Subject: soldering station for our assembly lines

We build assembly lines for makers of sensors and small motors, each fitted to one customer's plant. We need a soldering station with a gantry frame that bolts onto the line's table with M8 screws. It solders one or two joints per part from above, with an iron and cored wire. We would take about 40 a year, each for a different part, so our fitter must be able to aim it on site without new pieces.

The joint lies 120 mm above the table; a second may lie up to 30 mm beside it. Between parts the tip must rise at least 70 mm. Our carriers reach 120 mm behind the joint. The tip must be adjustable by ±4 mm both ways, to 0.1 mm. The iron must approach from up to 80° either side of straight ahead and lean 35° to 55° from upright. It may press with 5 N at most.

With the head facing forward, the station may take up 600 mm in width, 750 in depth and 850 in height, and weigh 25 kg. The line supplies control, 24 V with 165 W in all, air at 6 bar and suction for the fumes through a hose of 19 mm bore. The tip runs at up to 450 °C. The wire is 1 mm, on spools 63 mm across, 44 wide and with a 16 mm bore. It must feed at 20 mm/s, and the line must notice when none arrives.

The tip has to be cleaned automatically in the 4 s for which the place is empty between carriers. On an emergency stop the head must neither sink nor be dragged across the part.

We expect a mid-priced machine. You are a milling and turning shop, so please plan without moulds or press tools, and for one fitter per station.

**Design reasoning**

**1. What the tip has to do**

The tip needs two places across, two heights for work and a third for cleaning. Everything else is set by hand once per part. The load at the tip is only 5 N, but it acts far in front of the frame. The heater takes 150 of the 165 W, which leaves 15 W for everything else.

**2. Air for the fast axes**

- Electric screw axes would stop anywhere, which this job doesn't need. Lifting about 5.8 kg (57 N) at 250 mm/s takes 14 W before losses, so the lift alone would use up the remaining power. Air at 6 bar is there anyway.
- Cross slide and lift are one module: a milled guide block with ball bushings on two 10 mm hardened rods at 70 mm centres, and two slit end plates.
- On the cross slide the plates are fixed to the beam. On the lift the block is fixed, so the two blocks bolt back to back.
- Both cylinders have a 20 mm bore: 0.6 × 314 = 188 N, and 141 N on the rod side. A 12 mm bore would give 68 N and leave 11 N for seals and acceleration.
- Strokes are 35 and 80 mm. At worst the lift drives down with 141 + 57 = 198 N. Over an absorber's 6 mm, with the moving energy, that is about 1.4 J; the small absorbers take 3 J.

**3. A frame that carries an overhung head**

- Two 80 × 80 × 560 mm slotted columns stand at 380 mm centres. A 40 × 80 beam lies flush with their fronts and a 40 × 40 beam flush with their backs.
- The tip hangs 272 mm ahead of the columns' centres, 212 mm ahead of the cross rods. A 5 N push gives 1.06 N m, or 15 N per rod. Each rod bends 15 × 130³ / (48 × 210,000 × 491) = 0.007 mm, which shifts the tip, 387 mm lower at work, by 0.07 mm. With 8 mm rods it would be 0.18 mm, more than the setting accuracy.
- The feet have open 9 mm slots for the table's M8 screws.

**4. Aiming without losing the joint**

- A three-layer dovetail stage gives ±5 mm both ways. Its M5 × 0.5 screws have ten ticks a turn, so a tick is 0.05 mm. Brass gibs take up wear, and a knurled screw locks each axis.
- Below it, an M6 screw clamps the head's 20 mm spigot, which swivels ±90° about the vertical through the tip.
- For the lean, a pivot in the iron's housing is simplest, but the housing's middle is 120 mm from the tip. A 10° change would move the tip 21 mm, far outside the stage. So the iron's arm is clamped on an arc slot of 100 mm radius centred on the tip, from 30° to 60°.

**5. The iron's touch**

- The tip and heater ride on an 8 mm stainless quill with 12 mm of stroke. A spring presses it down and air lifts it.
- With the lift down, the tip would stand at 117 mm, so a joint at 120 mm pushes it up about 3.5 mm. The spring, of 0.5 mm wire, gives 17 × 0.08 = 1.4 N, and the weight about 1 N.
- To lift, 2 bar on a 12 mm piston, less the quill's area, gives 13 N against 3 N.
- The plug and its cap ride on the quill, so no core bends inside; the cable's outer loop takes the stroke.

**6. Wire that reports itself**

- A 0.25 N m gearmotor turns a 12 mm steel wheel at 24 mm/s of wire. The sprung lever presses with 17 N. At a grip of about 0.5 that is 8 N of feed, for which the motor needs 0.05 N m. The head board limits it to 0.15 A, half of its stall current, which leaves about 0.2 N m.
- Motor pulses alone would miss a slipping wire. A rubber-tyred wheel on the wire therefore turns a 20-slot disc in a light barrier, one slot per 1.9 mm.

**7. Bring the cleaner to the tip**

- A fixed cleaner behind the carrier would need a third powered axis for the whole head. Instead about 1 kg of cleaner comes forward 168 mm on two 8 mm rods, which droop about 0.3 mm at full reach. A 10 mm cylinder pushes with 47 N.
- Two 25 mm sponge rollers at 24 mm centres turn against each other. The drive's 0.2 N m gives 16 N at the sponge.
- The lift must sink exactly 40 mm for this. The air that runs the cleaner out also runs out a stopper cylinder, and the lift lands on its rod with 198 N; the unit is rated for 700 N.

**8. Air, cables and the stop**

- A piloted check plate shuts both sides of the lift's piston on a stop, and a check valve on the barrel covers a burst tube. Double-solenoid valves keep the cross slide and cleaner where they were sent. The iron's two valves pass air without current, so a stop lifts the iron.
- Cables and air tubes meet at a distributor and valve terminal behind the upper beam. Those to the lift rise from behind and bow out as it sinks, and clips hold the heater cable and the head's air tube on the angle's rib. The head's air runs down its hollow column.

**Making, at 40 a year**

- Beams, columns and cleaner rail: 6063 extrusion, sawn and tapped.
- Blocks, plates, angle, stage and housings: 6061, milled. Paired bores are reamed in one setting; inside corners follow the cutter.
- Barrels, glands, guides and wheels: turned, with fits made in one chucking where they must run true.
- Covers, straps and hood: laser-cut, bent where needed.
- Sponge shafts: acetal, turned and hobbed.
- Cage: PA12 sintered from powder, since tray, bearings and scrapers are one piece and a mould is ruled out.
- Bought: bushings, absorbers, seals, valves, switches, motors, heater, tip, ball-jointed hose, stopper and cleaner cylinders, screws.

**Assembly and service**

1. Screw feet to columns, load the beams with slot nuts, lower them in, cap the columns, and fit the shelf with valves and distributor.
2. Build both slide modules and test them for leaks.
3. Mount the cross slide with its stopper, then the lift and its angle.
4. Add the stage and offset plate.
5. Build iron, feeder and board box on the bench, join them on the carrier, and hang the head.
6. Set the cleaner on the lower beam.
7. Lay cables and tubes; set stops, cleaning depth and throttles.

The tip changes by one sleeve nut and the sponges by hand-tight end drivers. The cage pulls out to the front. The cross block's oiler faces the beam, so that module must come off for oiling.

**Check against the brief**

- Table screws, spool and suction hose: met, with 9 mm slots, a 15.7 mm hub and a 19 mm outlet.
- Joint at 120 mm: met, the tip reaches down to 117 mm.
- Second joint 30 mm aside: met, 35 mm, and less with the absorber screwed in.
- Rise of 70 mm: met, 77 mm from the joint.
- Carrier 120 mm behind the joint: met, 148 mm to the parked cleaner with the stage centred and 143 mm with it fully back.
- Adjustment: met, ±5 mm in 0.05 mm ticks, if the station is bolted down to suit its approach and lean. The tip works 3 mm above the arc's centre, so going from 31° to 55° shifts it 3 × (tan 55° − tan 31°) = 2.5 mm. How far the whole station gives under the tip's push is to be tested.
- Approach and lean: met for soldering, ±90° and 30° to 60°. Above about 50° the heater cable must be drawn through its clips.
- Automatic cleaning at every setting: missed. I estimate it works from −20° to +8° of swivel and up to about 50° of lean; beyond that the cleaning stroke stays off. The rest needs a cleaner that turns with the head and clears the iron at 55° of lean, which has to be worked out and may load the lift. Which of your parts call for such settings?
- 5 N: met at 31° of lean, not shown at 55°. The 2.4 N act along the iron, so a level joint feels 2.4 / cos 31° = 2.8 N. At 55° of lean the joint pushes the tip up 5.2 mm instead of 3.5, which presses the spring 18.7 mm instead of 17 and makes (18.7 × 0.08 + 1) / cos 55° = 4.4 N. A spring of 0.6 mm wire, with 0.17 N/mm, would make 7.3 N there and pass the limit at about 40°. Friction and the heater cable's pull aren't in these sums, and at 55° only 0.6 N is left for them. The line must therefore lower the iron after the lift, when friction eases the push. Both are to be tested, also whether the thinner spring still lowers the quill.
- Space: met, 516 × 655 × 755 mm.
- 25 kg: met by estimate, 19 kg.
- 165 W: not shown. Heater 150, valves 4.8, switches 1.7 and head board 6 make 162.5 W when the feed motor stalls at its limit of 0.15 A. Without the limit it would take 7 W and make 166 W. A stalled sponge motor adds 4.8 W, so the control must never run both motors at once. The heater's tolerance can use up the rest, so the control must cap its draw. To be tested.
- 450 °C at the tip: to be tested.
- Wire: met, 24 mm/s, with its movement reported.
- Cleaning in 4 s: the moves take 2 × 0.84 + 2 × 0.16 = 2.0 s and leave 2 s for wiping. To be tested. The cleaner crosses the work's place, so the line must confirm that it is empty.
- Emergency stop: met for the lift, which the valves hold; leakage is to be tested. A cross slide caught in motion finishes its stroke, so the line may move it only with the tip raised. Met for the iron itself while the line's air stays on: its valve and the one feeding it from the terminal pass air without current, so a stop lifts it. With valves that vent, a raised iron would come down its 12 mm, throttled, as it still does if the air fails. Does your emergency stop cut the air too? Then a spring must lift the iron and air press it down, which isn't in the model yet.
- No moulds or press tools: met. One fitter per station: to be tested.
- Price: not costed, so a middle price isn't shown; pieces, bought units and assembly have to be priced for 40 a year.

The model that follows doesn't yet have a cleaner for the outer settings. This holds up its release for any part that needs those settings.

design.py (build123d, millimetres) builds the pieces and their assembly, and ends with product, the parts list, where each made piece names the folder of its shop programs. Its other words: bodies: what moves as one, the first standing still; joins: how the copies of a body hold; joints: a tree, each at 0 in the pose drawn; stops: copies that meet at the end of a range; couples: gears, screws, belts and cables; springs: their two ends; cables: drawn only; order: each copy with the way it comes from, and how far; show: about six seconds of the product at work; stands: false if it is held, hung or bolted down; mounted: what a wall, door or bench holds; yearly: how many are made in a year; spec: the ratings, loads, sizes and flows of such a product; drives: what moves each axis; tools: tool points with their payload. Part 1 of 5:

FILE: design.py
"""With gantry frame: cross slide, lift, XY stage, iron head with wire feeder, sponge cleaner."""

from functools import cache
from math import acos, atan2, cos, degrees, hypot, pi, radians, sin, sqrt, tan

from build123d import *


# ---------------------------------------------------------------- threads
# size: (pitch, clearance hole, counterbore)
METRIC = {2: (0.4, 2.4, 4.3), 2.5: (0.45, 2.9, 5), 3: (0.5, 3.4, 6), 4: (0.7, 4.5, 7.5), 5: (0.8, 5.5, 10), 6: (1, 6.6, 11), 8: (1.25, 9, 15)}
FINE = 1  # pitch of the M8 to M25 fine threads
LEAD = 0.4  # lead-in of bores and shaft ends
SLIT = 1  # saw cut of a clamp
MILL_R = 6.5  # inside corner of a milled outline

# ---------------------------------------------------------------- frame
GRID, PROFILE_R, CORE_D, KEY_HOLE = 40, 4, 6.8, 7
SLOT_W, SLOT_LIP, SLOT_ROOM, SLOT_DEPTH = 8.2, 4.5, 20, 12.25  # T-slot, profile series 8
COLUMN_W, COLUMN_L, COLUMN_X, CAP_T = 80, 560, 190, 3
CAP_PEG_D, CAP_PEG_L, CAP_RIBS, CAP_RIB_W, CAP_GRIP, CAP_LEAD = 6, 9, 6, 0.6, 0.08, 2
FOOT_L, FOOT_T, FOOT_SLOT_X, FOOT_SLOT_W, FOOT_SLOT_L, FOOT_SEAT = 136, 20, 54, 9, 17, 11
BEAM_L = 2 * COLUMN_X - COLUMN_W
UPPER_Y, UPPER_Z, LOWER_Y, LOWER_Z = -20, 507, 20, 89
CORES = [(x, y) for x in (-GRID / 2, GRID / 2) for y in (-GRID / 2, GRID / 2)]
CLEANER_CLIP_Z = 430
BEAM_JOINTS = [(UPPER_Y, UPPER_Z - GRID / 2), (UPPER_Y, UPPER_Z + GRID / 2), (LOWER_Y, LOWER_Z)]
SHEET_T, SHEET_R = 2, 2
SHELF_X, SHELF_Z, SHELF_L, SHELF_D, SHELF_H = 20, 470, 200, 64, 28
SHELF_BOLTS, SHELF_BOLT_Z = (-20, 22), 17
VALVES_X, NIPPLE_X, DISTRIBUTOR_X, SHELF_MID, UNIT_BOLT = -62, 2, 62, 36, 25
SHELF_HOLES = [NIPPLE_X, *(x + s * UNIT_BOLT for x in (VALVES_X, DISTRIBUTOR_X) for s in (-1, 1))]

# ---------------------------------------------------------------- slide module (X across the rods, Z along the stroke)
BLOCK_W, BLOCK_L, MODULE_T, MOUNT, LUG_X, LUG_L = 92, 70, 38, 19.5, 67, 16
ROD_D, ROD_X, BUSH_D, BUSH_L = 10, 35, 17, 26  # ball bushing KH1026
PLATE_T, DAMPER_X, STOP_X, STOP_Y, LUG_SWITCH_Y, PORT_HOLE, OIL_PLUG_AT = 17, 21, 58, 4, -11, 20, (-36, 66)
OIL_GROOVE_D, OIL_GROOVE_DEPTH, OIL_GROOVE_Z = 8, 0.6, (42, 68)
OIL_GROOVE_Y = (OIL_GROOVE_D - BUSH_D) / 2 - OIL_GROOVE_DEPTH
CLAMP_Y, CLAMP_SEAT, LONG_SEAT, SHORT_SEAT = 12, 41.5, 11, -11.5
BLOCK_BOLT_A, BLOCK_BOLT_B, BLOCK_SEAT = 22, 16, -12.5
BORE_D, BARREL_D, BARREL_THREAD, GLAND_THREAD, END_WALL = 20, 27, 25, 22, 10
GLAND_L, GLAND_RIM, PISTON_L, PISTON_SEAT, PORT_THREAD = 10, 2, 8, 3, 10
ROD_SEAL, PISTON_ROD_D, ROD_BORE, BARREL_MOUTH_D, BARREL_MOUTH_L = 3, 9.94, 4, 23, 2.2
PISTON_GROOVE_D, PISTON_GROOVE, ROD_GROOVE_D = 16.6, (3.7, 6.35), 12.5  # 15 % squeeze on the sliding O-rings
BORE_LEAD, ROD_LEAD_D, ROD_LEAD_L, BARREL_FLATS, FLAT_L = (11.2, 12.6), 9.2, 1.1, 25, 12  # 20 degree cones lead the seals on
# gap at the lug, span between the plates, travel, stroke of the cylinder
CROSS = dict(gap=18.5, span=130, travel=35, stroke=45)
LIFT = dict(gap=8.5, span=178, travel=80, stroke=80)
AXIS_X = -10
CROSS_Y = -COLUMN_W / 2 - MOUNT
LIFT_Y = CROSS_Y - 2 * MOUNT
LIFT_Z = UPPER_Z - BLOCK_L / 2
DAMPER_L, SMALL_DAMPER_D, SMALL_DAMPER_L, STOP_HEAD = 86, 10, 40, 3.5
SWITCH_L, SMALL_SWITCH_L, PLUG_SWITCH_L, SENSING = 40, 30, 58, 0.5  # the switches look at aluminium, so they are set close

# ---------------------------------------------------------------- the lift's middle stop (from the top of the cross block, X from the lift's axis)
DIP = 40  # the lift sinks this far to clean the tip; the absorber's thread sets it
STOPPER_BORE, STOPPER_STROKE, STOPPER_ROD_D, STOPPER_W, STOPPER_L, STOPPER_BOLT, STOPPER_PORT = 16, 20, 10, 29, 55, 9, 47
STOP_BRACKET_X, STOP_WALL, STOP_FOOT, STOP_BOLTS, STOP_BOLT_Y, HEIGHT_SWITCH_X = (5, 47), 8, 6, (14, 28), -13, 41.5
STOP_BRACKET_Z, MIDDLE_DAMPER_Y = UPPER_Z + BLOCK_W / 2, 4
MIDDLE_DAMPER_Z = LIFT_Z + BLOCK_L + LIFT["travel"] + 1
STOPPER_Z = MIDDLE_DAMPER_Z - DIP - STOPPER_ROD_D / 2 - STOP_BRACKET_Z
STOPPER_BOLTS = [(i * STOPPER_BOLT, k * STOPPER_BOLT) for i in (-1, 1) for k in (-1, 1)]
HEIGHT_SWITCH_ZS = [LIFT_Z + LIFT["span"] - LIFT["gap"] - drop + 3 - STOP_BRACKET_Z for drop in (DIP, LIFT["travel"])]  # they see the short plate arrive

# ---------------------------------------------------------------- angle and stage
ANGLE_W, ANGLE_H, ANGLE_D, ANGLE_T, ANGLE_Z, ANGLE_Y = 70, 228, 80, 12, 431, LIFT_Y - MOUNT
RIB_T, RIB_H, RIB_R, RELIEF_Z, ANGLE_SLOT = 10, 205, 3, 117, (126, 220)
CABLE_NOTCH_X, CABLE_NOTCH_Z, RIB_CLIP_Y, RIB_CLIP_ZS = 26, (185, 210), -54, (136, 164)
STAGE_W, STAGE_Y, STAGE_TRAVEL, STAGE_GAP, STAGE_BOLT_X = 70, -157, 5, 7, 25
STAGE_TOP_T, STAGE_MID_T, STAGE_LOW_T, STAGE_BACK, STAGE_PLAY = 15, 13, 8, 39, 0.01  # the gibs are set down to a film of grease
DOVE_W, DOVE_H, DOVE_ANGLE, DOVE_LAND, DOVE_ROOM = 40, 6, 60, 0.5, 0.3
GIB_T, GIB_ROOM, GIB_SEAT, GIB_SCREW_Z, GIB_SCREWS, LOCK_Y = 3.5, 3.8, 17.2, 3.2, (-27, -9, 27), 9
GIB_SIDES = (1, -1)  # the upper gib lies on the right and the lower at the back, so the head's overhang bears on a solid flank
STAGE_STOP, SCREW_RISE, STAGE_PITCH = (8, 26), 1, 0.5
FACE_T, FACE_H, FACE_AXIS, FACE_BOLT_X, FACE_BOLT_UP = 3, 22, 8, 30, 8
INDEX_LINE, LEAD_THREAD, TICK_L = (7, 12), (-20, -2.8), 2.5
KNOB_D, KNOB_L, DRUM_D, DRUM_L, WAVE_GAP, TICKS = 15, 19, 12, 9, 0.3, 10
STAGE_MID_Z = ANGLE_Z - STAGE_TOP_T
STAGE_LOW_Z = STAGE_MID_Z - STAGE_MID_T
OFFSET_Z, OFFSET_T, OFFSET_FRONT, OFFSET_BACK = STAGE_LOW_Z - STAGE_LOW_T, 16, -23, 147
OFFSET_BOLTS = [(x, y) for x in (-26, 26) for y in (-10, 10)]
SPIGOT_D, SWIVEL_CLAMP_X, SWIVEL_SEAT, SWIVEL_PIN_R, SWIVEL = 20, -17, 6.5, 15.5, 90

# ---------------------------------------------------------------- head (X and Y from the swivel axis)
HEAD_Y, TIP_Z = -272, 197
FLANGE_D, FLANGE_L, FLANGE_BORE_L, FLANGE_TURN, FLANGE_SEAT = 38, 22, 17, 210, 14.5
FLANGE_Z = OFFSET_Z - OFFSET_T
STEM_D, STEM_BORE, STEM_FOOT, STEM_Z = 25, 7, 3, 282
STEM_TOP = FLANGE_Z - FLANGE_L + FLANGE_BORE_L
FLANGE_SCREW_Z = FLANGE_Z - FLANGE_L / 2
SLEEVE_D, SLEEVE_L, SLEEVE_SHIFT, SLEEVE_FLAT, SLEEVE_CLAMP_Y, SLEEVE_SEAT = 42, 32, -4, 18.5, -18.5, 6
SLEEVE_Z = STEM_Z + STEM_FOOT
CARRIER_Z, CARRIER_T = SLEEVE_Z + SLEEVE_L, 15
CARRIER_TOP = CARRIER_Z + CARRIER_T
CARRIER_BOLTS, BACK_BOLT_X, STRAP_BOLTS = [(-12, 15), (12, 15)], 12, [(-5, 27), (5, 27)]
POST_X, POST_D, POST_TOP, POST_NUT_L, POST_SEAT = 58, 15, 365, 8, 2.5
BRACKET_Z, BRACKET_T, BRACKET_W, BRACKET_BACK, SOCKET_Y, CLIP_AT = 348, 7, 36, 20, -74, (14, -87)
SOCKET_D, SOCKET_L, SOCKET_THREAD, SOCKET_STUD, SOCKET_NUT_T, HOSE_D, SOCKET_SET, SOCKET_TURN = 30, 40, 22, 11.5, 3, 16, 29, -64
COCK_Z, BALL_Z, BALL_R, LINK_PITCH = 326, 301, 11, 20.5  # half-inch ball-jointed hose
# lean from plumb and compass bearing of each link, and last of the nozzle, which is aimed to stay above the work
LINK_WAYS = [(32, -61), (52, -57), (33, -29), (21, 43), (42, 94), (72, 106), (80, 125)]
BACK_Y, BACK_T, BACK_LOW, THROTTLE_X, THROTTLE_Z = 34, 10, 267, -36, 346
ARC_R, ARC_SCREWS, TILT, TILT_MIN, TILT_MAX = 100, (29, 39), 31, 30, 60
AIR_X, AIR_Z, AIR_REACH, SOLENOID_X, SOLENOID_BOLT = 17, 277, 17, -6, 5
BOX_X, BOX_Y, BOX_Z, BOX_L, BOX_W, BOX_H = -28, 110, 287, 100, 36, 29
BOX_END, BOX_WALL, BOX_FLOOR, BOX_BOSS, LID_T = 7, 3.5, 2.5, 3.5, 1.5
BOARD_L, BOARD_W, BOARD_T, BOARD_X = 74, 27, 1.6, -5
BOARD_HOLES = [(x, y) for x in (-33.5, 33.5) for y in (-10, 10)]
BOARD_PLUGS = {"host": (27, 0), "motor": (19.5, 0), "fork": (12, 5), "switch": (12, -5), "valve": (4.5, 0), "lamp": (-33.5, 0)}
LID_HOLES = [(x, y) for x in (-46.5, 46.5) for y in (-7, 7)]
BUNDLE_CLIP, CLEANER_CLIP, LEAD_CLIP, TIED, MARKER_L = (12.4, 4), (6.4, 5), (3.4, 3), 8.1, 16  # a clip's eye and screw
LAMP_Z, LAMP_BOLTS, PLUG_Z, BOX_BOLT_Z, GROMMET_X = 14, [(13, 24), (13, 5)], 17, 21, 8

# ---------------------------------------------------------------- iron (Z from the tip along the iron)
TIP_L, TIP_CONE, TIP_D, TIP_END = 35, 16, 5.5, 0.8  # 150 W tip
HEATER_D, HEATER_END, SHANK_D, SHANK_END, TIP_SLEEVE_END = 10, 49, 5, 72, 46
TIP_COLLAR, TIP_THREAD, TIP_PITCH, TIP_THREAD_Z, HEATER_STEM_D, HEATER_TOP = (17, 18.5), 8, 0.75, (39, 45), 3.8, 188
YOKE_Z, YOKE_T, YOKE_R, PIN_AT, STROKE = 56, 8, 7.5, (-16, 12), 12
TOUCH = 2  # the work pushes the iron this far up its stroke
IRON_W, IRON_BEVEL, IRON_Z, IRON_TOP, IRON_STEP, GROOVE_Z = 56, 16, 87, 154, 117, 127
GUIDE_D, GUIDE_T, GUIDE_BOLT_R = 32, 6, 12
QUILL_D, QUILL_BORE, QUILL_TOP, IRON_BORE, LAND_Z, PISTON_Z, PISTON_TOP = 7.96, 4, 178.5, 12, 126, 133, 142
GUIDE_L, GUIDE_SEAL = LAND_Z - IRON_Z, 29
LIFT_PORT_Z, VENT_PORT, VENT_X = 129, (16, 144), -20
VENT_WAY = [(0, 0), (-8, VENT_PORT[0]), (VENT_X, VENT_PORT[0])]
IRON_LID_T, CUP_D, CUP_L, BASE_T, CAP_W, CAP_H, CAP_X, CAP_WALL = 8, 28, 8.5, 6, 28, 15.5, -4, 2.5
CUP_SEAT_D, CUP_SEAT_L, CUP_BUSH_D, CUP_BUSH_L, CAP_CABLE_WALL, HEATER_SOCKET_D = 16, 5, 10, 6, 4, 11
CUP_Z = IRON_TOP + IRON_LID_T
BASE_Z = CUP_Z + CUP_L + 0.5
SPRING_SEAT = CUP_Z + CUP_L - CUP_BUSH_L - 1
CAP_Z = BASE_Z + BASE_T
IRON_LID_BOLTS = [(x, y) for x in (-22, 22) for y in (-7, 22)]
BASE_HALF, BASE_PINS, BASE_PIN_L = 16, [(-17, -11), (-17, 11)], 30
LID_PINS = [(-10, 22), (10, -21)]
CAP_SCREW_X, CAP_SCREW_Z, IRON_SWITCH_Z, CABLE_Z, STRAP_Z, STRAP_T, EARTH_AT = -8.5, 3.5, 7, 7.5, 158, 4, (21, 10)
STRAP_SWITCH = CAP_Z + IRON_SWITCH_Z - STRAP_Z
ARM_BOLTS, ARM_T = [(0, 104), (18, 104)], BACK_Y - IRON_W / 2
SPRING_D, SPRING_WIRE, SPRING_FREE, SPRING_COILS = 10, 0.5, 35, 8

# ---------------------------------------------------------------- feeder (along and across the wire, from the point it aims at)
WIRE_ANGLE, WIRE_D, AIM = 49, 1, 2.5  # the wire aims this far above the lowered tip, and so meets it when it stands on the work
FEEDER_FRONT, FEEDER_BACK, FEEDER_LEFT, FEEDER_TOP, FEEDER_NOSE, FEEDER_REAR, FEEDER_SIDE = -8, 29, 31, 87, 51, 113, 16
FLOOR_Y, WHEEL_D, WHEEL_W, NIP, MOTOR_D, MOTOR_Y, MOTOR_L = 8, 12, 5, 92, 16, 10, 58
DRIVE_AT, PRESS_AT, FOLLOWER_AT = (NIP, (WHEEL_D + WIRE_D) / 2), (NIP, -(WHEEL_D + WIRE_D) / 2), (71, 6.3)
PIVOT_AT, BRIDGE_AT, FORK_AT, EXIT_SET = (102, -8.5), (108, 8), (70, -10.3), 56
LEVER_T, LEVER_TAIL, LEVER_SPRING_Y, LEVER_SPRING_Z, LEVER_SET, LEVER_STOP = 5, 53, 5.4, 61, 8, 57
FINGER_AT = (LEVER_TAIL + 3, LEVER_SPRING_Z)
LEVER_SPRING_D, LEVER_WIRE, LEVER_FREE, LEVER_COILS = 3.8, 0.6, 18, 10
BEARING_SEAT, BEARING_W, BEARING_Y = 9.99, 4, (9, 17)  # ball bearings 623
DISC_D, DISC_T, DISC_Y, DISC_TEETH = 22, 0.5, -11.25, 20
TUBE_D, TUBE_BORE, TUBE_L, TUBE_Z = 2, 1.3, 60, 25  # front tube for 1 mm wire
WINDOW_Z, MIDDLE_GUIDE_Z, MIDDLE_GUIDE_D, MIDDLE_GUIDE_L = 67, 77, 4, 10
MIDDLE_GUIDE_BORE = 1.3  # for every wire up to 1.2 mm
PASSAGE_Z, PASSAGE_L, INLET_D, INLET_L = 97, 26, 14, 25
HOOD_RELIEF, HOOD_RELIEF_DEPTH = [(FEEDER_BACK, 53), (FEEDER_BACK, 30), (FEEDER_BACK - 23, 30)], 6
COVER_T, COVER_BOLTS, BLANK_AT = 3, [(36.5, 43), (37, 78)], (18, 55)
HANGER_T, HANGER_BACK, HANGER_BOLTS, SPOOL_ARM_BOLTS = 13, 21, [(46, -3), (46, 7)], [(55, 6.5), (63, 6.5)]
SPOOL_X, SPOOL_Z, SPOOL_D, SPOOL_L, SPOOL_BORE, SPOOL_ARM_T, AXLE_L = 127, 329, 63, 44, 16, 4, 94
HUB_T, CLAMP_DISC_D, CLAMP_DISC_T, WING_TURN = 3, 38, 14, 42

# ---------------------------------------------------------------- cleaner
RAIL_X, RAIL_W, RAIL_T, RAIL_L, RAIL_Y, RAIL_WEB = -72, 80, 16, 200, -37, 13
RAIL_Z = LOWER_Z + GRID / 2
SEAT_T, SEAT_LEG, SEAT_D, SEAT_BOLT_Y = 8.5, 5, 38, -28
SLIDE_W, SLIDE_L, SLIDE_H, SLIDE_Y, SLIDE_AXIS, SLIDE_ROD_X, SLIDE_ROD_D, SLIDE_BOLTS = 76, 56, 27, -8, 13, 26, 8, (10, 46)
SLIDE_Z = RAIL_Z + RAIL_T
NOSE_T, NOSE_Y, NOSE_W, NOSE_H, NOSE_CLAMP_Z, SLIDE_TRAVEL, SLIDE_ROD_L = 12, -27, 72, 28, 5.2, 168, 255  # travel and rods' length
CYLINDER_STROKE, CYLINDER_NOSE, CYLINDER_THREAD, SPACER_L = 170, 28, 12, 40  # the rod's end as in ISO 6432 size 10
WEDGE_X, WEDGE_W, WEDGE_BOLT, WEDGE_SEAT = -83, 20, 5, 11
CLEANER_AT, CLEANER_TILT, CLEANER_W = (-71, -118, 150), 25, 62
ROLLER_X, SPONGE_D, SPONGE_Y, SPONGE_L, CORE_SHAFT_D = 12, 25, 10, 48, 10
MODULE, TEETH_DRIVE, TEETH_IDLE, GEAR_Y, GEAR_W, BACKLASH = 0.6, 35, 45, 60.5, 5, 0.12
WALL_Y, WALL_T, CLEANER_LOW, HOOD_TOP, HOOD_T, HOOD_FRONT, HOOD_BACK, HOOD_LIP = 66, 10, -15, 30, 1.5, 58.5, 110, 13.5
WALL_W = CLEANER_W - 0.5  # free between the hood's bent sides
HOOD_BOLT_X, THUMB_AT, CAGE_V, CAGE_PEG = 25, (16, 2), -35, (28, -9)
WALL_BOLT_Z, SPONGE_MOTOR_BOLT, JOURNAL_D, DRIVER_THREAD, DRIVER_Z, SCRAPE = 3, 8.5, 4.7, 6, 3, 0.4
CARRIER_X, CARRIER_BACK, SUBD_Y, SUBD_Z, SUBD_L = -66, 50, 36, 189, 53
SUBD_CUT, SUBD_BODY, SUBD_BOLT, SUBD_HOLE, SUBD_ROOM = (11.4, 28.8), (10.7, 27.5), 16.65, 3.2, 23  # Sub-D 15, shell size A of IEC 60807-3

UP, DOWN, LEFT, RIGHT, FRONT, BACK = (0, 0, 1), (0, 0, -1), (-1, 0, 0), (1, 0, 0), (0, -1, 0), (0, 1, 0)
LOW = (Align.CENTER, Align.CENTER, Align.MIN)
BOTH = (-1, 1)


# ================================================================ features
def at(point, out, x=None):
    """A place whose Z looks along out."""
    return Location(Plane(origin=point, x_dir=x, z_dir=out))


def polar(r, angle):
    return r * cos(radians(angle)), r * sin(radians(angle))


def on_wire(along, across=0, y=None):
    """A point of the feeder as (X, Z), or as (X, Y, Z)."""
    s, c = sin(radians(WIRE_ANGLE)), cos(radians(WIRE_ANGLE))
    x, z = along * s + across * c, along * c - across * s
    return (x, z) if y is None else (x, y, z)


def outline(points, plane=Plane.XY):
    return plane * Face(Wire.make_polygon([Vector(*p) for p in points]))


def half_section(start, *steps, ends=(LEAD, LEAD)):
    """The half section of a turned piece from z = start; a step is (diameter, to z) or, for a cone, (from diameter, to diameter, to z)."""
    points, z = [], start
    for *d, end in steps:
        points += [(d[0] / 2, z), (d[-1] / 2, end)]
        z = end
    points = [p for p, q in zip(points, [None, *points]) if p != q]
    if ends[0]:
        points[:1] = [(points[0][0] - ends[0], start), (points[0][0], start + ends[0])]
    if ends[1]:
        points[-1:] = [(points[-1][0], z - ends[1]), (points[-1][0] - ends[1], z)]
    return outline([(0, start), *points, (0, z)], Plane.XZ)


def bore(places, out, *steps, lead=0, point=False):
    """Stepped holes, each step a (diameter, depth) or, for a cone, (from diameter, to diameter, depth); lead: chamfer at the mouth; point: the last step ends in the drill's cone."""
    points, depth = [], 0
    for *d, end in steps:
        points += [(d[0] / 2, -depth), (d[-1] / 2, -end)]
        depth = end
    points = [p for p, q in zip(points, [None, *points]) if p != q]
    if lead:
        points[:1] = [(points[0][0] + lead, 0), (points[0][0], -lead)]
    floor = -depth - point * steps[-1][0] / 2 / tan(radians(70))
    cutter = Solid.revolve(outline([(0, 0), *points, (0, floor)], Plane.XZ), 360, Axis.Z)
    with Locations(*[at(p, out) for p in places]):
        add(cutter, mode=Mode.SUBTRACT)


def tap(places, out, size, depth, through=False, pitch=None):
    pitch = pitch or METRIC[size][0]
    bore(places, out, (size, depth), *[(size - pitch, depth + 2 * pitch)] * (not through), point=not through)


def drill(places, out, size, depth, seat=0):
    """Clearance holes for screws of that size, counterbored down to seat."""
    bore(places, out, *[(METRIC[size][2], seat)] * bool(seat), (METRIC[size][1], depth))


def countersink(places, out, size, depth):
    bore(places, out, (METRIC[size][1], depth), lead=(2.24 * size - METRIC[size][1]) / 2)


def slab(x, y, z, mode=Mode.ADD):
    """A block between two values of each axis."""
    with Locations((min(x), min(y), min(z))):
        Box(*(abs(b - a) for a, b in (x, y, z)), align=Align.MIN, mode=mode)


def peg(point, out, d, length, mode=Mode.ADD):
    with Locations(at(point, out)):
        Cylinder(d / 2, length, align=LOW, mode=mode)


def hexagon(point, out, flats, length, mode=Mode.ADD):
    extrude(at(point, out) * outline([polar(flats / sqrt(3), 60 * k) for k in range(6)]), length, mode=mode)


def groove(start, end, width):
    """A round-ended strip between two points of a sketch."""
    start, end = Vector(start), Vector(end)
    SlotCenterPoint((start + end) / 2, end, width)


def inside_corners(sketch):
    face = sketch.sketch.face()
    return [v for v in sketch.vertices() if sum(face.is_inside(Vector(v) + Vector(polar(0.05, a))) for a in range(3, 360, 10)) > 19]


def angle_section(corner, long, high, thick=SHEET_T, radius=SHEET_R):
    """A sheet bent square: the outer corner, and the signed lengths of its legs."""
    (u, v), du, dv = corner, thick * long / abs(long), thick * high / abs(high)
    with BuildSketch() as section:
        add(outline([(u, v), (u + long, v), (u + long, v + dv), (u + du, v + dv), (u + du, v + high), (u, v + high)]))
        fillet(section.vertices().sort_by_distance((u + du, v + dv, 0))[0], radius)
        fillet(section.vertices().sort_by_distance((u, v, 0))[0], radius + thick)
    return section.sketch


# ================================================================ frame
def slotted_section(across, deep):
    """A series 8 profile of so many grid cells."""
    w, h, core = across * GRID, deep * GRID, GRID / 2 - SLOT_DEPTH
    half = [(SLOT_W / 2, 0), (SLOT_W / 2, -SLOT_LIP), (SLOT_ROOM / 2, -SLOT_LIP), (SLOT_ROOM / 2, -7.5), (5.25, -SLOT_DEPTH)]
    slot = outline([*[(-x, y) for x, y in half], *half[::-1]])
    neck, waist = 7.5, GRID / 2 - core
    with BuildSketch() as section:
        RectangleRounded(w, h, PROFILE_R)
        with GridLocations(GRID, GRID, across, deep):
            Circle(CORE_D / 2, mode=Mode.SUBTRACT)
        with GridLocations(w - 10, h - 10, 2, 2):
            Circle(2.75, mode=Mode.SUBTRACT)
        for turn, cells, far in ((0, across, h / 2), (90, deep, w / 2), (180, across, h / 2), (270, deep, w / 2)):
            for k in range(cells):
                add(Rot(0, 0, turn) * Pos((k - (cells - 1) / 2) * GRID, far) * slot, mode=Mode.SUBTRACT)
            if cells == 2:  # hollow between two cores
                side = [(waist, -1), (waist, far - 13.3), (neck, far - 8.5), (neck, far - 3.5)]
                add(Rot(0, 0, turn) * outline([*side, *[(-x, y) for x, y in side[::-1]]]), mode=Mode.SUBTRACT)
    return section.sketch


def make_foot():
    with BuildPart() as foot:
        with BuildSketch():
            Rectangle(FOOT_L, COLUMN_W)
            with GridLocations(2 * FOOT_SLOT_X, COLUMN_W, 2, 2):
                SlotOverall(2 * FOOT_SLOT_L, FOOT_SLOT_W, rotation=90, mode=Mode.SUBTRACT)
        extrude(amount=FOOT_T)
        drill([(x, y, 0) for x, y in CORES], DOWN, 8, FOOT_T, FOOT_T - FOOT_SEAT)
    return foot.part


def make_column():
    with BuildPart() as column:
        extrude(slotted_section(2, 2), COLUMN_L)
        bore([(x, y, 0) for x, y in CORES], DOWN, (8, 18))
        bore([(-COLUMN_W / 2, y, z - FOOT_T) for y, z in BEAM_JOINTS], LEFT, (KEY_HOLE, COLUMN_W))  # key holes for the beam screws
    return column.part


def beam(cells):
    cores = [(k - (cells - 1) / 2) * GRID for k in range(cells)]
    with BuildPart() as part:
        extrude(slotted_section(cells, 1), BEAM_L / 2, both=True)
        for side in BOTH:
            bore([(x, 0, side * BEAM_L / 2) for x in cores], (0, 0, side), (8, 19))
    return part.part


def make_upper_beam():
    return beam(2)


def make_lower_beam():
    return beam(1)


def make_shelf():
    """Carries the valve terminal, the suction nipple and the distributor behind the upper beam."""
    with BuildPart() as shelf:
        extrude(Plane.YZ * angle_section((0, 0), SHELF_D, SHELF_H), SHELF_L / 2, both=True)
        drill([(x, SHEET_T, SHELF_BOLT_Z) for x in SHELF_BOLTS], BACK, 5, SHEET_T)
        drill([(x, SHELF_MID, SHEET_T) for x in SHELF_HOLES], UP, 4, SHEET_T)
    return shelf.part


# ================================================================ slide module
def make_guide_block():
    rods, middle = (-ROD_X, ROD_X), BLOCK_L / 2
    with BuildPart() as block:
        slab((-BLOCK_W / 2, BLOCK_W / 2), (MOUNT - MODULE_T, MOUNT), (0, BLOCK_L))
        chamfer(block.edges().filter_by(Axis.Z).group_by(Axis.X)[0], 1)
        slab((0, LUG_X), (MOUNT - MODULE_T, MOUNT), (0, LUG_L))
        bore([(x, 0, BLOCK_L) for x in rods], UP, (BUSH_D, BLOCK_L), lead=LEAD)
        bore([(x, 0, 0) for x in rods], DOWN, (BUSH_D, BUSH_L), lead=LEAD)
        bore([(0, 0, BLOCK_L)], UP, (BARREL_D + 1, BLOCK_L - END_WALL))  # room for the barrel
        tap([(0, 0, 0)], DOWN, 8, END_WALL, through=True, pitch=FINE)
        tap([(STOP_X, LUG_SWITCH_Y, 0)], DOWN, 8, LUG_L, through=True, pitch=FINE)
        tap([(STOP_X, STOP_Y, 0)], DOWN, SMALL_DAMPER_D, LUG_L, through=True, pitch=FINE)  # absorber of the return stroke
        tap([(BLOCK_W / 2, STOP_BOLT_Y, middle + x) for x in STOP_BOLTS], RIGHT, 4, 8)  # for the stop bracket
        # the oiler opens into a groove behind the bushing, which leads to the room between the two bushings
        peg((-ROD_X, OIL_GROOVE_Y, OIL_GROOVE_Z[0]), UP, OIL_GROOVE_D, OIL_GROOVE_Z[1] - OIL_GROOVE_Z[0], Mode.SUBTRACT)
        bore([(OIL_PLUG_AT[0], MOUNT - MODULE_T, OIL_PLUG_AT[1])], FRONT, (3, 4), (2.8, MODULE_T - MOUNT))
        # two blocks bolt back to back, crosswise
        drill([(i * BLOCK_BOLT_A, MOUNT - MODULE_T, middle + k * BLOCK_BOLT_B) for i in BOTH for k in BOTH], FRONT, 4, MODULE_T, BLOCK_SEAT - MOUNT + MODULE_T)
        tap([(i * BLOCK_BOLT_B, MOUNT, middle + k * BLOCK_BOLT_A) for i in BOTH for k in BOTH], BACK, 4, 9.5)
    return block.part


def end_plate(reach, seat, hole):
    """What the end plates share: slit rod clamps, and holes that pass an M5 screw into the beam or are tapped M6 for the angle; with no seat these are blind."""
    face = MODULE_T - MOUNT
    with BuildSketch() as shape:
        with Locations((-BLOCK_W / 2, -MOUNT)):
            Rectangle(BLOCK_W / 2 + reach, MODULE_T, align=Align.MIN)
        chamfer(shape.vertices(), 1)
    extrude(shape.sketch, PLATE_T)
    for side, edge in ((-1, BLOCK_W / 2), (1, reach)):
        bore([(side * ROD_X, 0, PLATE_T)], UP, (ROD_D, PLATE_T), lead=LEAD)
        slab((side * ROD_X - SLIT / 2, side * ROD_X + SLIT / 2), (0, face), (0, PLATE_T), Mode.SUBTRACT)
        mouth, depth = [(side * edge, CLAMP_Y, PLATE_T / 2)], edge - GRID / 2 - 2.5
        tap(mouth, (side, 0, 0), 4, depth, through=bool(seat))
        drill(mouth, (side, 0, 0), 4, edge - ROD_X, edge - CLAMP_SEAT)
        if seat:
            bore([(side * GRID / 2, face, PLATE_T / 2)], BACK, (9.5, face - seat), (hole, MODULE_T))
        else:
            tap([(side * GRID / 2, -MOUNT, PLATE_T / 2)], FRONT, hole, 9)


def long_plate(hole):
    with BuildPart() as plate:
        end_plate(LUG_X, LONG_SEAT, hole)
        bore([(0, 0, PLATE_T)], UP, (PORT_HOLE, PLATE_T))
        bore([(s * GRID / 2, 0, PLATE_T) for s in BOTH], UP, (11, PLATE_T))
        tap([(STOP_X, STOP_Y, PLATE_T)], UP, 5, 13)
    return plate.part


def short_plate(seat, hole):
    end_plate(BLOCK_W / 2, seat, hole)
    tap([(0, 0, PLATE_T)], UP, BARREL_THREAD, PLATE_T, through=True, pitch=FINE)
    bore([(-DAMPER_X, 0, PLATE_T)], UP, (12.2, PLATE_T))  # shock absorber


def make_cross_long_plate():
    return long_plate(METRIC[5][1])


def make_cross_short_plate():
    with BuildPart() as plate:
        short_plate(SHORT_SEAT, METRIC[5][1])
        bore([(DAMPER_X, 0, PLATE_T)], UP, (8.2, PLATE_T))  # end switch
    return plate.part


def make_lift_long_plate():
    return long_plate(6)


def make_lift_short_plate():
    with BuildPart() as plate:
        short_plate(None, 6)
        tap([(DAMPER_X, MIDDLE_DAMPER_Y, PLATE_T)], UP, SMALL_DAMPER_D, PLATE_T, through=True, pitch=FINE)  # absorber of the middle stop
    return plate.part


def guide_rod(d, length):
    with BuildPart() as rod:
        revolve(half_section(0, (d, length), ends=(0.5, 0.5)))
    return rod.part


def make_cross_rod():
    return guide_rod(ROD_D, CROSS["span"] + 2 * PLATE_T)


def make_lift_rod():
    return guide_rod(ROD_D, LIFT["span"] + 2 * PLATE_T)


def stations(module):
    """From the block's lug end, with the cylinder run out: gland, piston, short plate, bottom of the bore, end of the barrel."""
    gland = END_WALL + 1 + module["stroke"]
    piston = gland + GLAND_L + 1
    bottom = piston + PISTON_L + module["stroke"] + 2.5
    return gland, piston, module["span"] - module["gap"], bottom, bottom + 6


def barrel_flats(module):
    """The middle of the spanner flats, just under the short plate."""
    return stations(module)[2] - stations(module)[0] - GLAND_RIM - 3 - FLAT_L / 2


def barrel(module):
    gland, _, plate, bottom, end = (z - stations(module)[0] - GLAND_RIM for z in stations(module))
    thread, core, flats = min(plate + PLATE_T, end - 2), GLAND_THREAD - FINE, barrel_flats(module)
    with BuildPart() as part:
        revolve(half_section(0, (BARREL_D, plate), (23.4, plate + 2), (BARREL_THREAD, thread), (23, end)))
        bore([(0, 0, 0)], DOWN, (BARREL_MOUTH_D, BARREL_MOUTH_L), (GLAND_THREAD, 9.5), (core, BORE_LEAD[0]), (core, BORE_D, BORE_LEAD[1]), (BORE_D, bottom - 1), (BORE_D - 0.5, bottom), lead=0.3)
        tap([(0, 0, end)], UP, PORT_THREAD, end - bottom, through=True, pitch=FINE)
        for side in BOTH:
            slab((side * BARREL_FLATS / 2, side * BARREL_D), (-BARREL_D, BARREL_D), (flats - FLAT_L / 2, flats + FLAT_L / 2), Mode.SUBTRACT)
    return part.part


def make_cross_barrel():
    return barrel(CROSS)


def make_lift_barrel():
    return barrel(LIFT)


def make_gland():
    with BuildPart() as gland:
        revolve(half_section(0, (BARREL_D, GLAND_RIM), (20.6, GLAND_RIM + 2), (GLAND_THREAD, GLAND_L), ends=(LEAD, 0.7)))
        bore([(0, 0, GLAND_L)], UP, (13, 4), (ROD_D, GLAND_L - ROD_SEAL - 1), (ROD_GROOVE_D, GLAND_L - ROD_SEAL + 1), (ROD_D, GLAND_L))
        bore([(s * 10, 0, 0) for s in BOTH], DOWN, (2.5, 1.2))  # for a pin spanner
    return gland.part


def make_piston():
    with BuildPart() as piston:
        revolve(half_section(0, (BORE_D - 0.08, PISTON_GROOVE[0]), (PISTON_GROOVE_D, PISTON_GROOVE[1]), (BORE_D - 0.08, PISTON_L)))
        bore([(0, 0, 0)], DOWN, (8, PISTON_SEAT))
        countersink([(0, 0, PISTON_L)], UP, 5, PISTON_L)
    return piston.part


def piston_rod(module):
    """Hollow: air for the rod side comes in at its foot and leaves under the piston. The gland goes on over the foot, so its seal never meets the cross hole.
    The rod is screwed into the block by a key in the piston screw, through the barrel's port."""
    piston = stations(module)[1]
    with BuildPart() as rod:
        revolve(half_section(0, (8, END_WALL - 2), (6.6, END_WALL), (ROD_LEAD_D, PISTON_ROD_D, END_WALL + ROD_LEAD_L), (PISTON_ROD_D, piston), (7.95, piston + PISTON_SEAT - 0.2), ends=(0.6, 0.3)))
        bore([(0, 0, 0)], DOWN, (5, 6), (4.2, 8), (ROD_BORE, piston + PISTON_SEAT))
        bore([(0, 0, piston + PISTON_SEAT - 0.2)], UP, (5, 6.2), (4.2, 8))
        bore([(ROD_D / 2, 0, piston - 4.2)], RIGHT, (1.5, ROD_D / 2))  # stays in the gland's recess, 2 clear of the seal
    return rod.part


def make_cross_piston_rod():
    return piston_rod(CROSS)


def make_lift_piston_rod():
    return piston_rod(LIFT)


def make_stop_bracket():
    """Carries the stopper cylinder and the two height switches on the cross block, behind the lift."""
    bolt_y = MOUNT - STOP_BOLT_Y
    with BuildPart() as bracket:
        slab(STOP_BRACKET_X, (0, MODULE_T), (0, STOP_FOOT))
        slab(STOP_BRACKET_X, (0, STOP_WALL), (0, HEIGHT_SWITCH_ZS[0] + 6.5))
        slab((BLOCK_L / 2, STOP_BRACKET_X[1]), (0, MODULE_T), (0, 1.5), Mode.SUBTRACT)  # passes over the cross slide's short plate
        countersink([(x, bolt_y, STOP_FOOT) for x in STOP_BOLTS], UP, 4, STOP_FOOT)
        bore([(DAMPER_X, 0, STOPPER_Z)], FRONT, (STOPPER_ROD_D + 0.5, STOP_WALL), lead=LEAD)
        countersink([(DAMPER_X + x, 0, STOPPER_Z + z) for x, z in STOPPER_BOLTS], FRONT, 4, STOP_WALL)
        tap([(HEIGHT_SWITCH_X, 0, z) for z in HEIGHT_SWITCH_ZS], FRONT, 5, STOP_WALL, through=True, pitch=0.5)
    return bracket.part


# ================================================================ angle and stage
LOW_BOLT_Z = LIFT_Z - LIFT["gap"] - PLATE_T / 2 - ANGLE_Z
HIGH_BOLT_Z = LOW_BOLT_Z + LIFT["span"] + PLATE_T


def make_angle():
    with BuildPart() as angle:
        slab((-ANGLE_W / 2, ANGLE_W / 2), (-ANGLE_D, 0), (0, ANGLE_H))
        for side in BOTH:
            with BuildPart(mode=Mode.SUBTRACT) as bay:
                with BuildSketch(Plane.YZ.offset(side * RIB_T / 2)):
                    with Locations((-ANGLE_T, ANGLE_T)):
                        RectangleRounded(2 * ANGLE_D, 2 * ANGLE_H, 4.5, align=(Align.MAX, Align.MIN))
                extrude(amount=side * ANGLE_W)
                fillet(bay.faces().sort_by_distance((0, -ANGLE_D, ANGLE_H))[0].edges(), RIB_R)
            with BuildSketch(Plane.YZ.offset(side * (RIB_T / 2 + RIB_R))):  # seat for the upper washers
                with Locations((1 - ANGLE_T, RELIEF_Z)):
                    RectangleRounded(ANGLE_D / 4, ANGLE_H, 4.5, align=(Align.MAX, Align.MIN))
            extrude(amount=side * ANGLE_W, mode=Mode.SUBTRACT)
        with BuildSketch(Plane.YZ):  # the rib ends below the upper screws
            with Locations((-ANGLE_T - RIB_R, RIB_H)):
                RectangleRounded(2 * ANGLE_D, ANGLE_H, 12, align=(Align.MAX, Align.MIN))
        extrude(amount=ANGLE_W, both=True, mode=Mode.SUBTRACT)
        with BuildSketch(Plane.XZ):
            with Locations(*[(s * GRID / 2, sum(ANGLE_SLOT) / 2) for s in BOTH]):
                SlotCenterToCenter(ANGLE_SLOT[1] - ANGLE_SLOT[0], 6.6, rotation=90)
        extrude(amount=ANGLE_T, mode=Mode.SUBTRACT)
        drill([(s * GRID / 2, 0, LOW_BOLT_Z) for s in BOTH], BACK, 6, ANGLE_T)
        drill([(s * STAGE_BOLT_X, STAGE_Y - ANGLE_Y, 0) for s in BOTH], DOWN, 5, ANGLE_T)
        slab((CABLE_NOTCH_X, ANGLE_W / 2), (-ANGLE_T, 0), CABLE_NOTCH_Z, Mode.SUBTRACT)  # the heater cable and the head's air leave the bay here
        tap([(RIB_T / 2, RIB_CLIP_Y, z) for z in RIB_CLIP_ZS], RIGHT, 4, 6.5)  # for their clips
    return angle.part


def dove_half(z):
    """Half the width of the dovetail groove at z above its mouth."""
    return DOVE_W / 2 - (DOVE_H - DOVE_LAND - z) / tan(radians(DOVE_ANGLE))


def dovetail(female):
    if female:
        half = [(dove_half(DOVE_LAND), 0), (dove_half(DOVE_LAND), DOVE_LAND), (dove_half(DOVE_H + DOVE_ROOM), DOVE_H + DOVE_ROOM)]
    else:
        half = [(x - GIB_ROOM / 2 - STAGE_PLAY, z) for x, z in ((dove_half(-STAGE_PLAY), -STAGE_PLAY), (DOVE_W / 2, DOVE_H - DOVE_LAND), (DOVE_W / 2, DOVE_H))]
    return [*half, *[(-x, z) for x, z in half[::-1]]]


def beside_gib(plane, side):
    """The middle of the male dovetail, which leaves room for the gib on that side."""
    return Plane(plane.location * Pos(-side * GIB_ROOM / 2, 0, 0))


def stage_body(height, plane, side):
    """The fixed half of a slide along the plane's -Y: dovetail groove, stop screw, the gib's screws and holes for the end plate."""
    end = STAGE_W / 2 + STAGE_GAP
    extrude(plane.location * outline(dovetail(True), Plane.XZ), STAGE_W, both=True, mode=Mode.SUBTRACT)
    tap([plane.from_local_coords((*STAGE_STOP, height))], UP, 3, height - DOVE_H, through=True)
    tap([plane.from_local_coords((s * FACE_BOLT_X, -end, SCREW_RISE + FACE_BOLT_UP)) for s in BOTH], -plane.y_dir, 3, 6.5)
    bore([plane.from_local_coords((side * STAGE_W / 2, y, GIB_SCREW_Z)) for y in (*GIB_SCREWS, LOCK_Y)], side * plane.x_dir, (METRIC[3][1], 8), (3, STAGE_W / 2 - GIB_SEAT))


def stage_slider(plane, side):
    """The moving half: dovetail, stop slot and the lead screw's thread."""
    extrude(beside_gib(plane, side).location * outline(dovetail(False), Plane.XZ), STAGE_W / 2, both=True)
    with BuildSketch() as slot:
        SlotCenterToCenter(2 * STAGE_TRAVEL - 0.4, 3.4, rotation=90)
    extrude(plane.location * Pos(*STAGE_STOP, DOVE_H) * slot.sketch, -3, mode=Mode.SUBTRACT)
    tap([plane.from_local_coords((0, -STAGE_W / 2, SCREW_RISE))], -plane.y_dir, 5, 19.5, pitch=STAGE_PITCH)


UPPER_SLIDE, LOWER_SLIDE = Plane.XY, Plane(origin=(0, 0, 0), x_dir=FRONT, z_dir=UP)


def make_stage_top():
    with BuildPart() as top:
        slab((-STAGE_W / 2, STAGE_W / 2), (-STAGE_W / 2 - STAGE_GAP, STAGE_BACK), (0, STAGE_TOP_T))
        stage_body(STAGE_TOP_T, UPPER_SLIDE, GIB_SIDES[0])
        tap([(s * STAGE_BOLT_X, 0, STAGE_TOP_T) for s in BOTH], UP, 5, STAGE_TOP_T, through=True)
    return top.part


def make_stage_middle():
    with BuildPart() as middle:
        slab((-STAGE_W / 2 - STAGE_GAP, STAGE_W / 2 + 2), (-STAGE_W / 2, STAGE_W / 2), (0, STAGE_MID_T - STAGE_PLAY))
        stage_body(STAGE_MID_T, LOWER_SLIDE, GIB_SIDES[1])
        stage_slider(UPPER_SLIDE.offset(STAGE_MID_T), GIB_SIDES[0])
    return middle.part


def make_stage_bottom():
    with BuildPart() as bottom:
        slab((-STAGE_W / 2, STAGE_W / 2), (-STAGE_W / 2, STAGE_W / 2), (0, STAGE_LOW_T - STAGE_PLAY))
        stage_slider(LOWER_SLIDE.offset(STAGE_LOW_T), GIB_SIDES[1])
        tap([(x, y, 0) for x, y in OFFSET_BOLTS], DOWN, 4, 8)
    return bottom.part


def gib_section():
    low, high = DOVE_ROOM + DOVE_LAND, DOVE_H - DOVE_LAND
    inner, outer = (lambda z: dove_half(z) - GIB_ROOM), (lambda z: dove_half(z) - GIB_ROOM + GIB_T)
    with BuildSketch() as section:
        Polygon((inner(low), DOVE_ROOM), (outer(DOVE_ROOM), DOVE_ROOM), (outer(high), high), (outer(high), DOVE_H), (inner(DOVE_H), DOVE_H), (inner(low), low), align=None)
    return section.sketch


def make_gib():
    """Three set screws take up the slide's play and wear, and a knurled screw locks it; their tips stand in its seats."""
    with BuildPart() as gib:
        extrude(Plane.XZ * gib_section(), STAGE_W / 2, both=True)
        bore([(DOVE_W / 2, y, GIB_SCREW_Z) for y in (*GIB_SCREWS, LOCK_Y)], RIGHT, (3.1, DOVE_W / 2 - GIB_SEAT))
    return gib.part


def make_stage_plate():
    with BuildPart() as plate:
        slab((-STAGE_W / 2, STAGE_W / 2), (-FACE_AXIS, FACE_H - FACE_AXIS), (0, FACE_T))
        bore([(0, 0, FACE_T)], UP, (4, FACE_T))
        drill([(s * FACE_BOLT_X, FACE_BOLT_UP, FACE_T) for s in BOTH], UP, 3, FACE_T)
        slab((-0.1, 0.1), INDEX_LINE, (FACE_T - 0.3, FACE_T), Mode.SUBTRACT)  # index line
    return plate.part


def make_stage_screw():
    with BuildPart() as screw:
        revolve(half_section(LEAD_THREAD[0], (5, LEAD_THREAD[1]), (4.2, -1.5), (8, 0), (3.95, 13)))
    return screw.part


TICK_PLACES = [polar(DRUM_D / 2 + 0.2, 360 / TICKS * (k + 0.5)) for k in range(TICKS)]  # a tick each 0.05 mm


def make_stage_knob():
    with BuildPart() as knob:
        revolve(half_section(0, (DRUM_D, DRUM_L), (KNOB_D, KNOB_L), ends=(0, 1)))
        bore([(0, 0, 0)], DOWN, (4, KNOB_L))
        tap([(DRUM_D / 2, 0, 5.5)], RIGHT, 3, DRUM_D / 2, through=True)
        bore([(x, y, 0) for x, y in TICK_PLACES], DOWN, (1, TICK_L))
    return knob.part


def make_offset_plate():
    with BuildPart() as plate:
        slab((-STAGE_W / 2, STAGE_W / 2), (OFFSET_FRONT, OFFSET_BACK), (-OFFSET_T, 0))
        chamfer(plate.edges().filter_by(Axis.Z), 1)
        bore([(0, 0, -OFFSET_T)], DOWN, (SPIGOT_D, OFFSET_T), lead=LEAD)
        slab((-STAGE_W / 2, 0), (-SLIT / 2, SLIT / 2), (-OFFSET_T, 0), Mode.SUBTRACT)
        bore([(SWIVEL_CLAMP_X, OFFSET_FRONT, -OFFSET_T / 2)], FRONT, (11, SWIVEL_SEAT), (6.6, -OFFSET_FRONT), (6, 38.5), (5, 40), point=True)
        drill([(x, y + STAGE_Y - HEAD_Y, -OFFSET_T) for x, y in OFFSET_BOLTS], DOWN, 4, OFFSET_T, 6)
        with BuildSketch(Plane.XY.offset(-OFFSET_T)):  # ends the swivel before the hoses wind up
            end = SWIVEL - degrees(0.2 / SWIVEL_PIN_R)
            SlotArc(Edge.make_circle(SWIVEL_PIN_R, start_angle=-end, end_angle=end), 4.4)
        extrude(amount=3.5, mode=Mode.SUBTRACT)
    return plate.part


# ================================================================ head column
SWIVEL_PIN = polar(SWIVEL_PIN_R, -FLANGE_TURN)

def make_head_flange():
    with BuildPart() as flange:
        revolve(half_section(-FLANGE_L, (FLANGE_D, -0.03), (SPIGOT_D - 0.03, OFFSET_T), (19, OFFSET_T + 1.3), (SPIGOT_D - 0.03, OFFSET_T + 3), ends=(2, LEAD)))
        bore([(0, 0, -FLANGE_L)], DOWN, (STEM_D, FLANGE_BORE_L), (STEM_BORE, FLANGE_L + OFFSET_T + 3), lead=LEAD)
        bore([(FLANGE_D / 2, 0, FLANGE_SCREW_Z - FLANGE_Z)], RIGHT, (12, FLANGE_D / 2 - FLANGE_SEAT), (5.5, 9))
        bore([(*SWIVEL_PIN, -0.03)], UP, (3.97, 6.97), (3.8, 7.5), point=True)
    return flange.part


def make_head_column():
    length = STEM_TOP - STEM_Z
    with BuildPart() as column:
        revolve(half_section(0, (28, STEM_FOOT), (STEM_D - 0.03, length)))
        bore([(0, 0, 0)], DOWN, (8, 9), (STEM_BORE, length))  # the air tube runs down inside
        tap([(STEM_D / 2, 0, FLANGE_SCREW_Z - STEM_Z)], RIGHT, 5, STEM_D / 2, through=True)
    return column.part


def make_clamp_sleeve():
    with BuildPart() as sleeve:
        with BuildSketch() as shape:
            with Locations((0, SLEEVE_SHIFT)):
                Circle(SLEEVE_D / 2)
            Rectangle(2 * SLEEVE_FLAT, 22, align=(Align.CENTER, Align.MIN))
            with Locations((-SLEEVE_FLAT, 0)):
                Rectangle(SLEEVE_D, 2 * SLEEVE_D, align=(Align.MAX, Align.CENTER), mode=Mode.SUBTRACT)  # clears the iron
            fillet(inside_corners(shape), MILL_R)
        extrude(amount=SLEEVE_L)
        bore([(0, 0, SLEEVE_L)], UP, (STEM_D, SLEEVE_L), lead=LEAD)
        slab((-SLIT / 2, SLIT / 2), (-SLEEVE_D, 0), (0, SLEEVE_L), Mode.SUBTRACT)
        bore([(SLEEVE_D / 2, SLEEVE_CLAMP_Y, SLEEVE_L / 2)], RIGHT, (7.5, SLEEVE_D / 2 - SLEEVE_SEAT), (4.5, SLEEVE_D / 2), (4, SLEEVE_D))
        tap([(x, y, SLEEVE_L) for x, y in CARRIER_BOLTS], UP, 4, 9)
    return sleeve.part


def make_carrier():
    with BuildPart() as carrier:
        with BuildSketch() as shape:
            Polygon((-25, BACK_Y), (-25, -16), (-14, -24), (14, -24), (26, -12), (55, -12), (55, 12), (38, 12), (26, 24), (26, BACK_Y), align=None)
            fillet(inside_corners(shape), MILL_R)
            with Locations((POST_X, 0)):
                Circle(POST_D / 2, mode=Mode.SUBTRACT)
        extrude(amount=CARRIER_T)
        bore([(0, 0, CARRIER_T)], UP, (STEM_D, CARRIER_T), lead=LEAD)
        drill([(x, y, CARRIER_T) for x, y in CARRIER_BOLTS], UP, 4, CARRIER_T, 6)
        tap([(x, y, CARRIER_T) for x, y in STRAP_BOLTS], UP, 3, 7)
        tap([(s * BACK_BOLT_X, BACK_Y, CARRIER_T / 2) for s in BOTH], BACK, 5, 11.5)
        tap([(POST_X - POST_D / 2 + 1, 0, CARRIER_T / 2)], RIGHT, 4, 10)
    return carrier.part


HANGER_Z = TIP_Z + AIM + FEEDER_TOP


def make_post():
    top, neck = POST_TOP - HANGER_Z, CARRIER_Z - HANGER_Z
    with BuildPart() as post:
        revolve(half_section(2, (10, neck - 9), (8.6, neck - 7), (11, neck), (POST_D, top), ends=(0.7, 2)))
        bore([(POST_D / 2, 0, neck + CARRIER_T / 2)], RIGHT, (11, POST_SEAT), (5.5, POST_D))  # wide for its M4 screw, to set the wire's height between whole turns of the post
    return post.part


def make_post_nut():
    with BuildPart() as nut:
        revolve(half_section(0, (14, POST_NUT_L)))
        tap([(0, 0, POST_NUT_L)], UP, 10, POST_NUT_L, through=True, pitch=FINE)
    return nut.part


def make_hose_bracket():
    with BuildPart() as bracket:
        slab((-BRACKET_W / 2, BRACKET_W / 2), (SOCKET_Y - 17, BRACKET_BACK), (0, BRACKET_T))
        chamfer(bracket.edges().filter_by(Axis.Z), 1.5)
        bore([(0, 0, BRACKET_T)], UP, (STEM_D, BRACKET_T), lead=LEAD)
        bore([(0, SOCKET_Y, BRACKET_T)], UP, (SOCKET_THREAD + 0.5, BRACKET_T))
        tap([(0, BRACKET_BACK, BRACKET_T / 2)], BACK, 4, BRACKET_BACK - STEM_D / 2 + 1, through=True)
        tap([(*CLIP_AT, BRACKET_T)], UP, 3, BRACKET_T, through=True)
    return bracket.part


def make_hose_socket():
    foot = -SOCKET_STUD
    with BuildPart() as socket:
        revolve(half_section(foot, (SOCKET_THREAD, -2), (20.4, 0), (SOCKET_D, SOCKET_L), ends=(0.6, 1)))
        bore([(0, 0, SOCKET_L)], UP, (HOSE_D + 0.5, 25), lead=LEAD)
        bore([(0, 0, foot)], DOWN, (16, 11), (14.5, SOCKET_L - foot))
        tap([(SOCKET_D / 2, 0, SOCKET_SET)], RIGHT, 4, SOCKET_D / 2, through=True)
    return socket.part


def on_arc(angle):
    """A point of the tilt arc as (X, Z) from the tip, at an angle from upright toward the feeder."""
    return polar(ARC_R, 90 - angle)
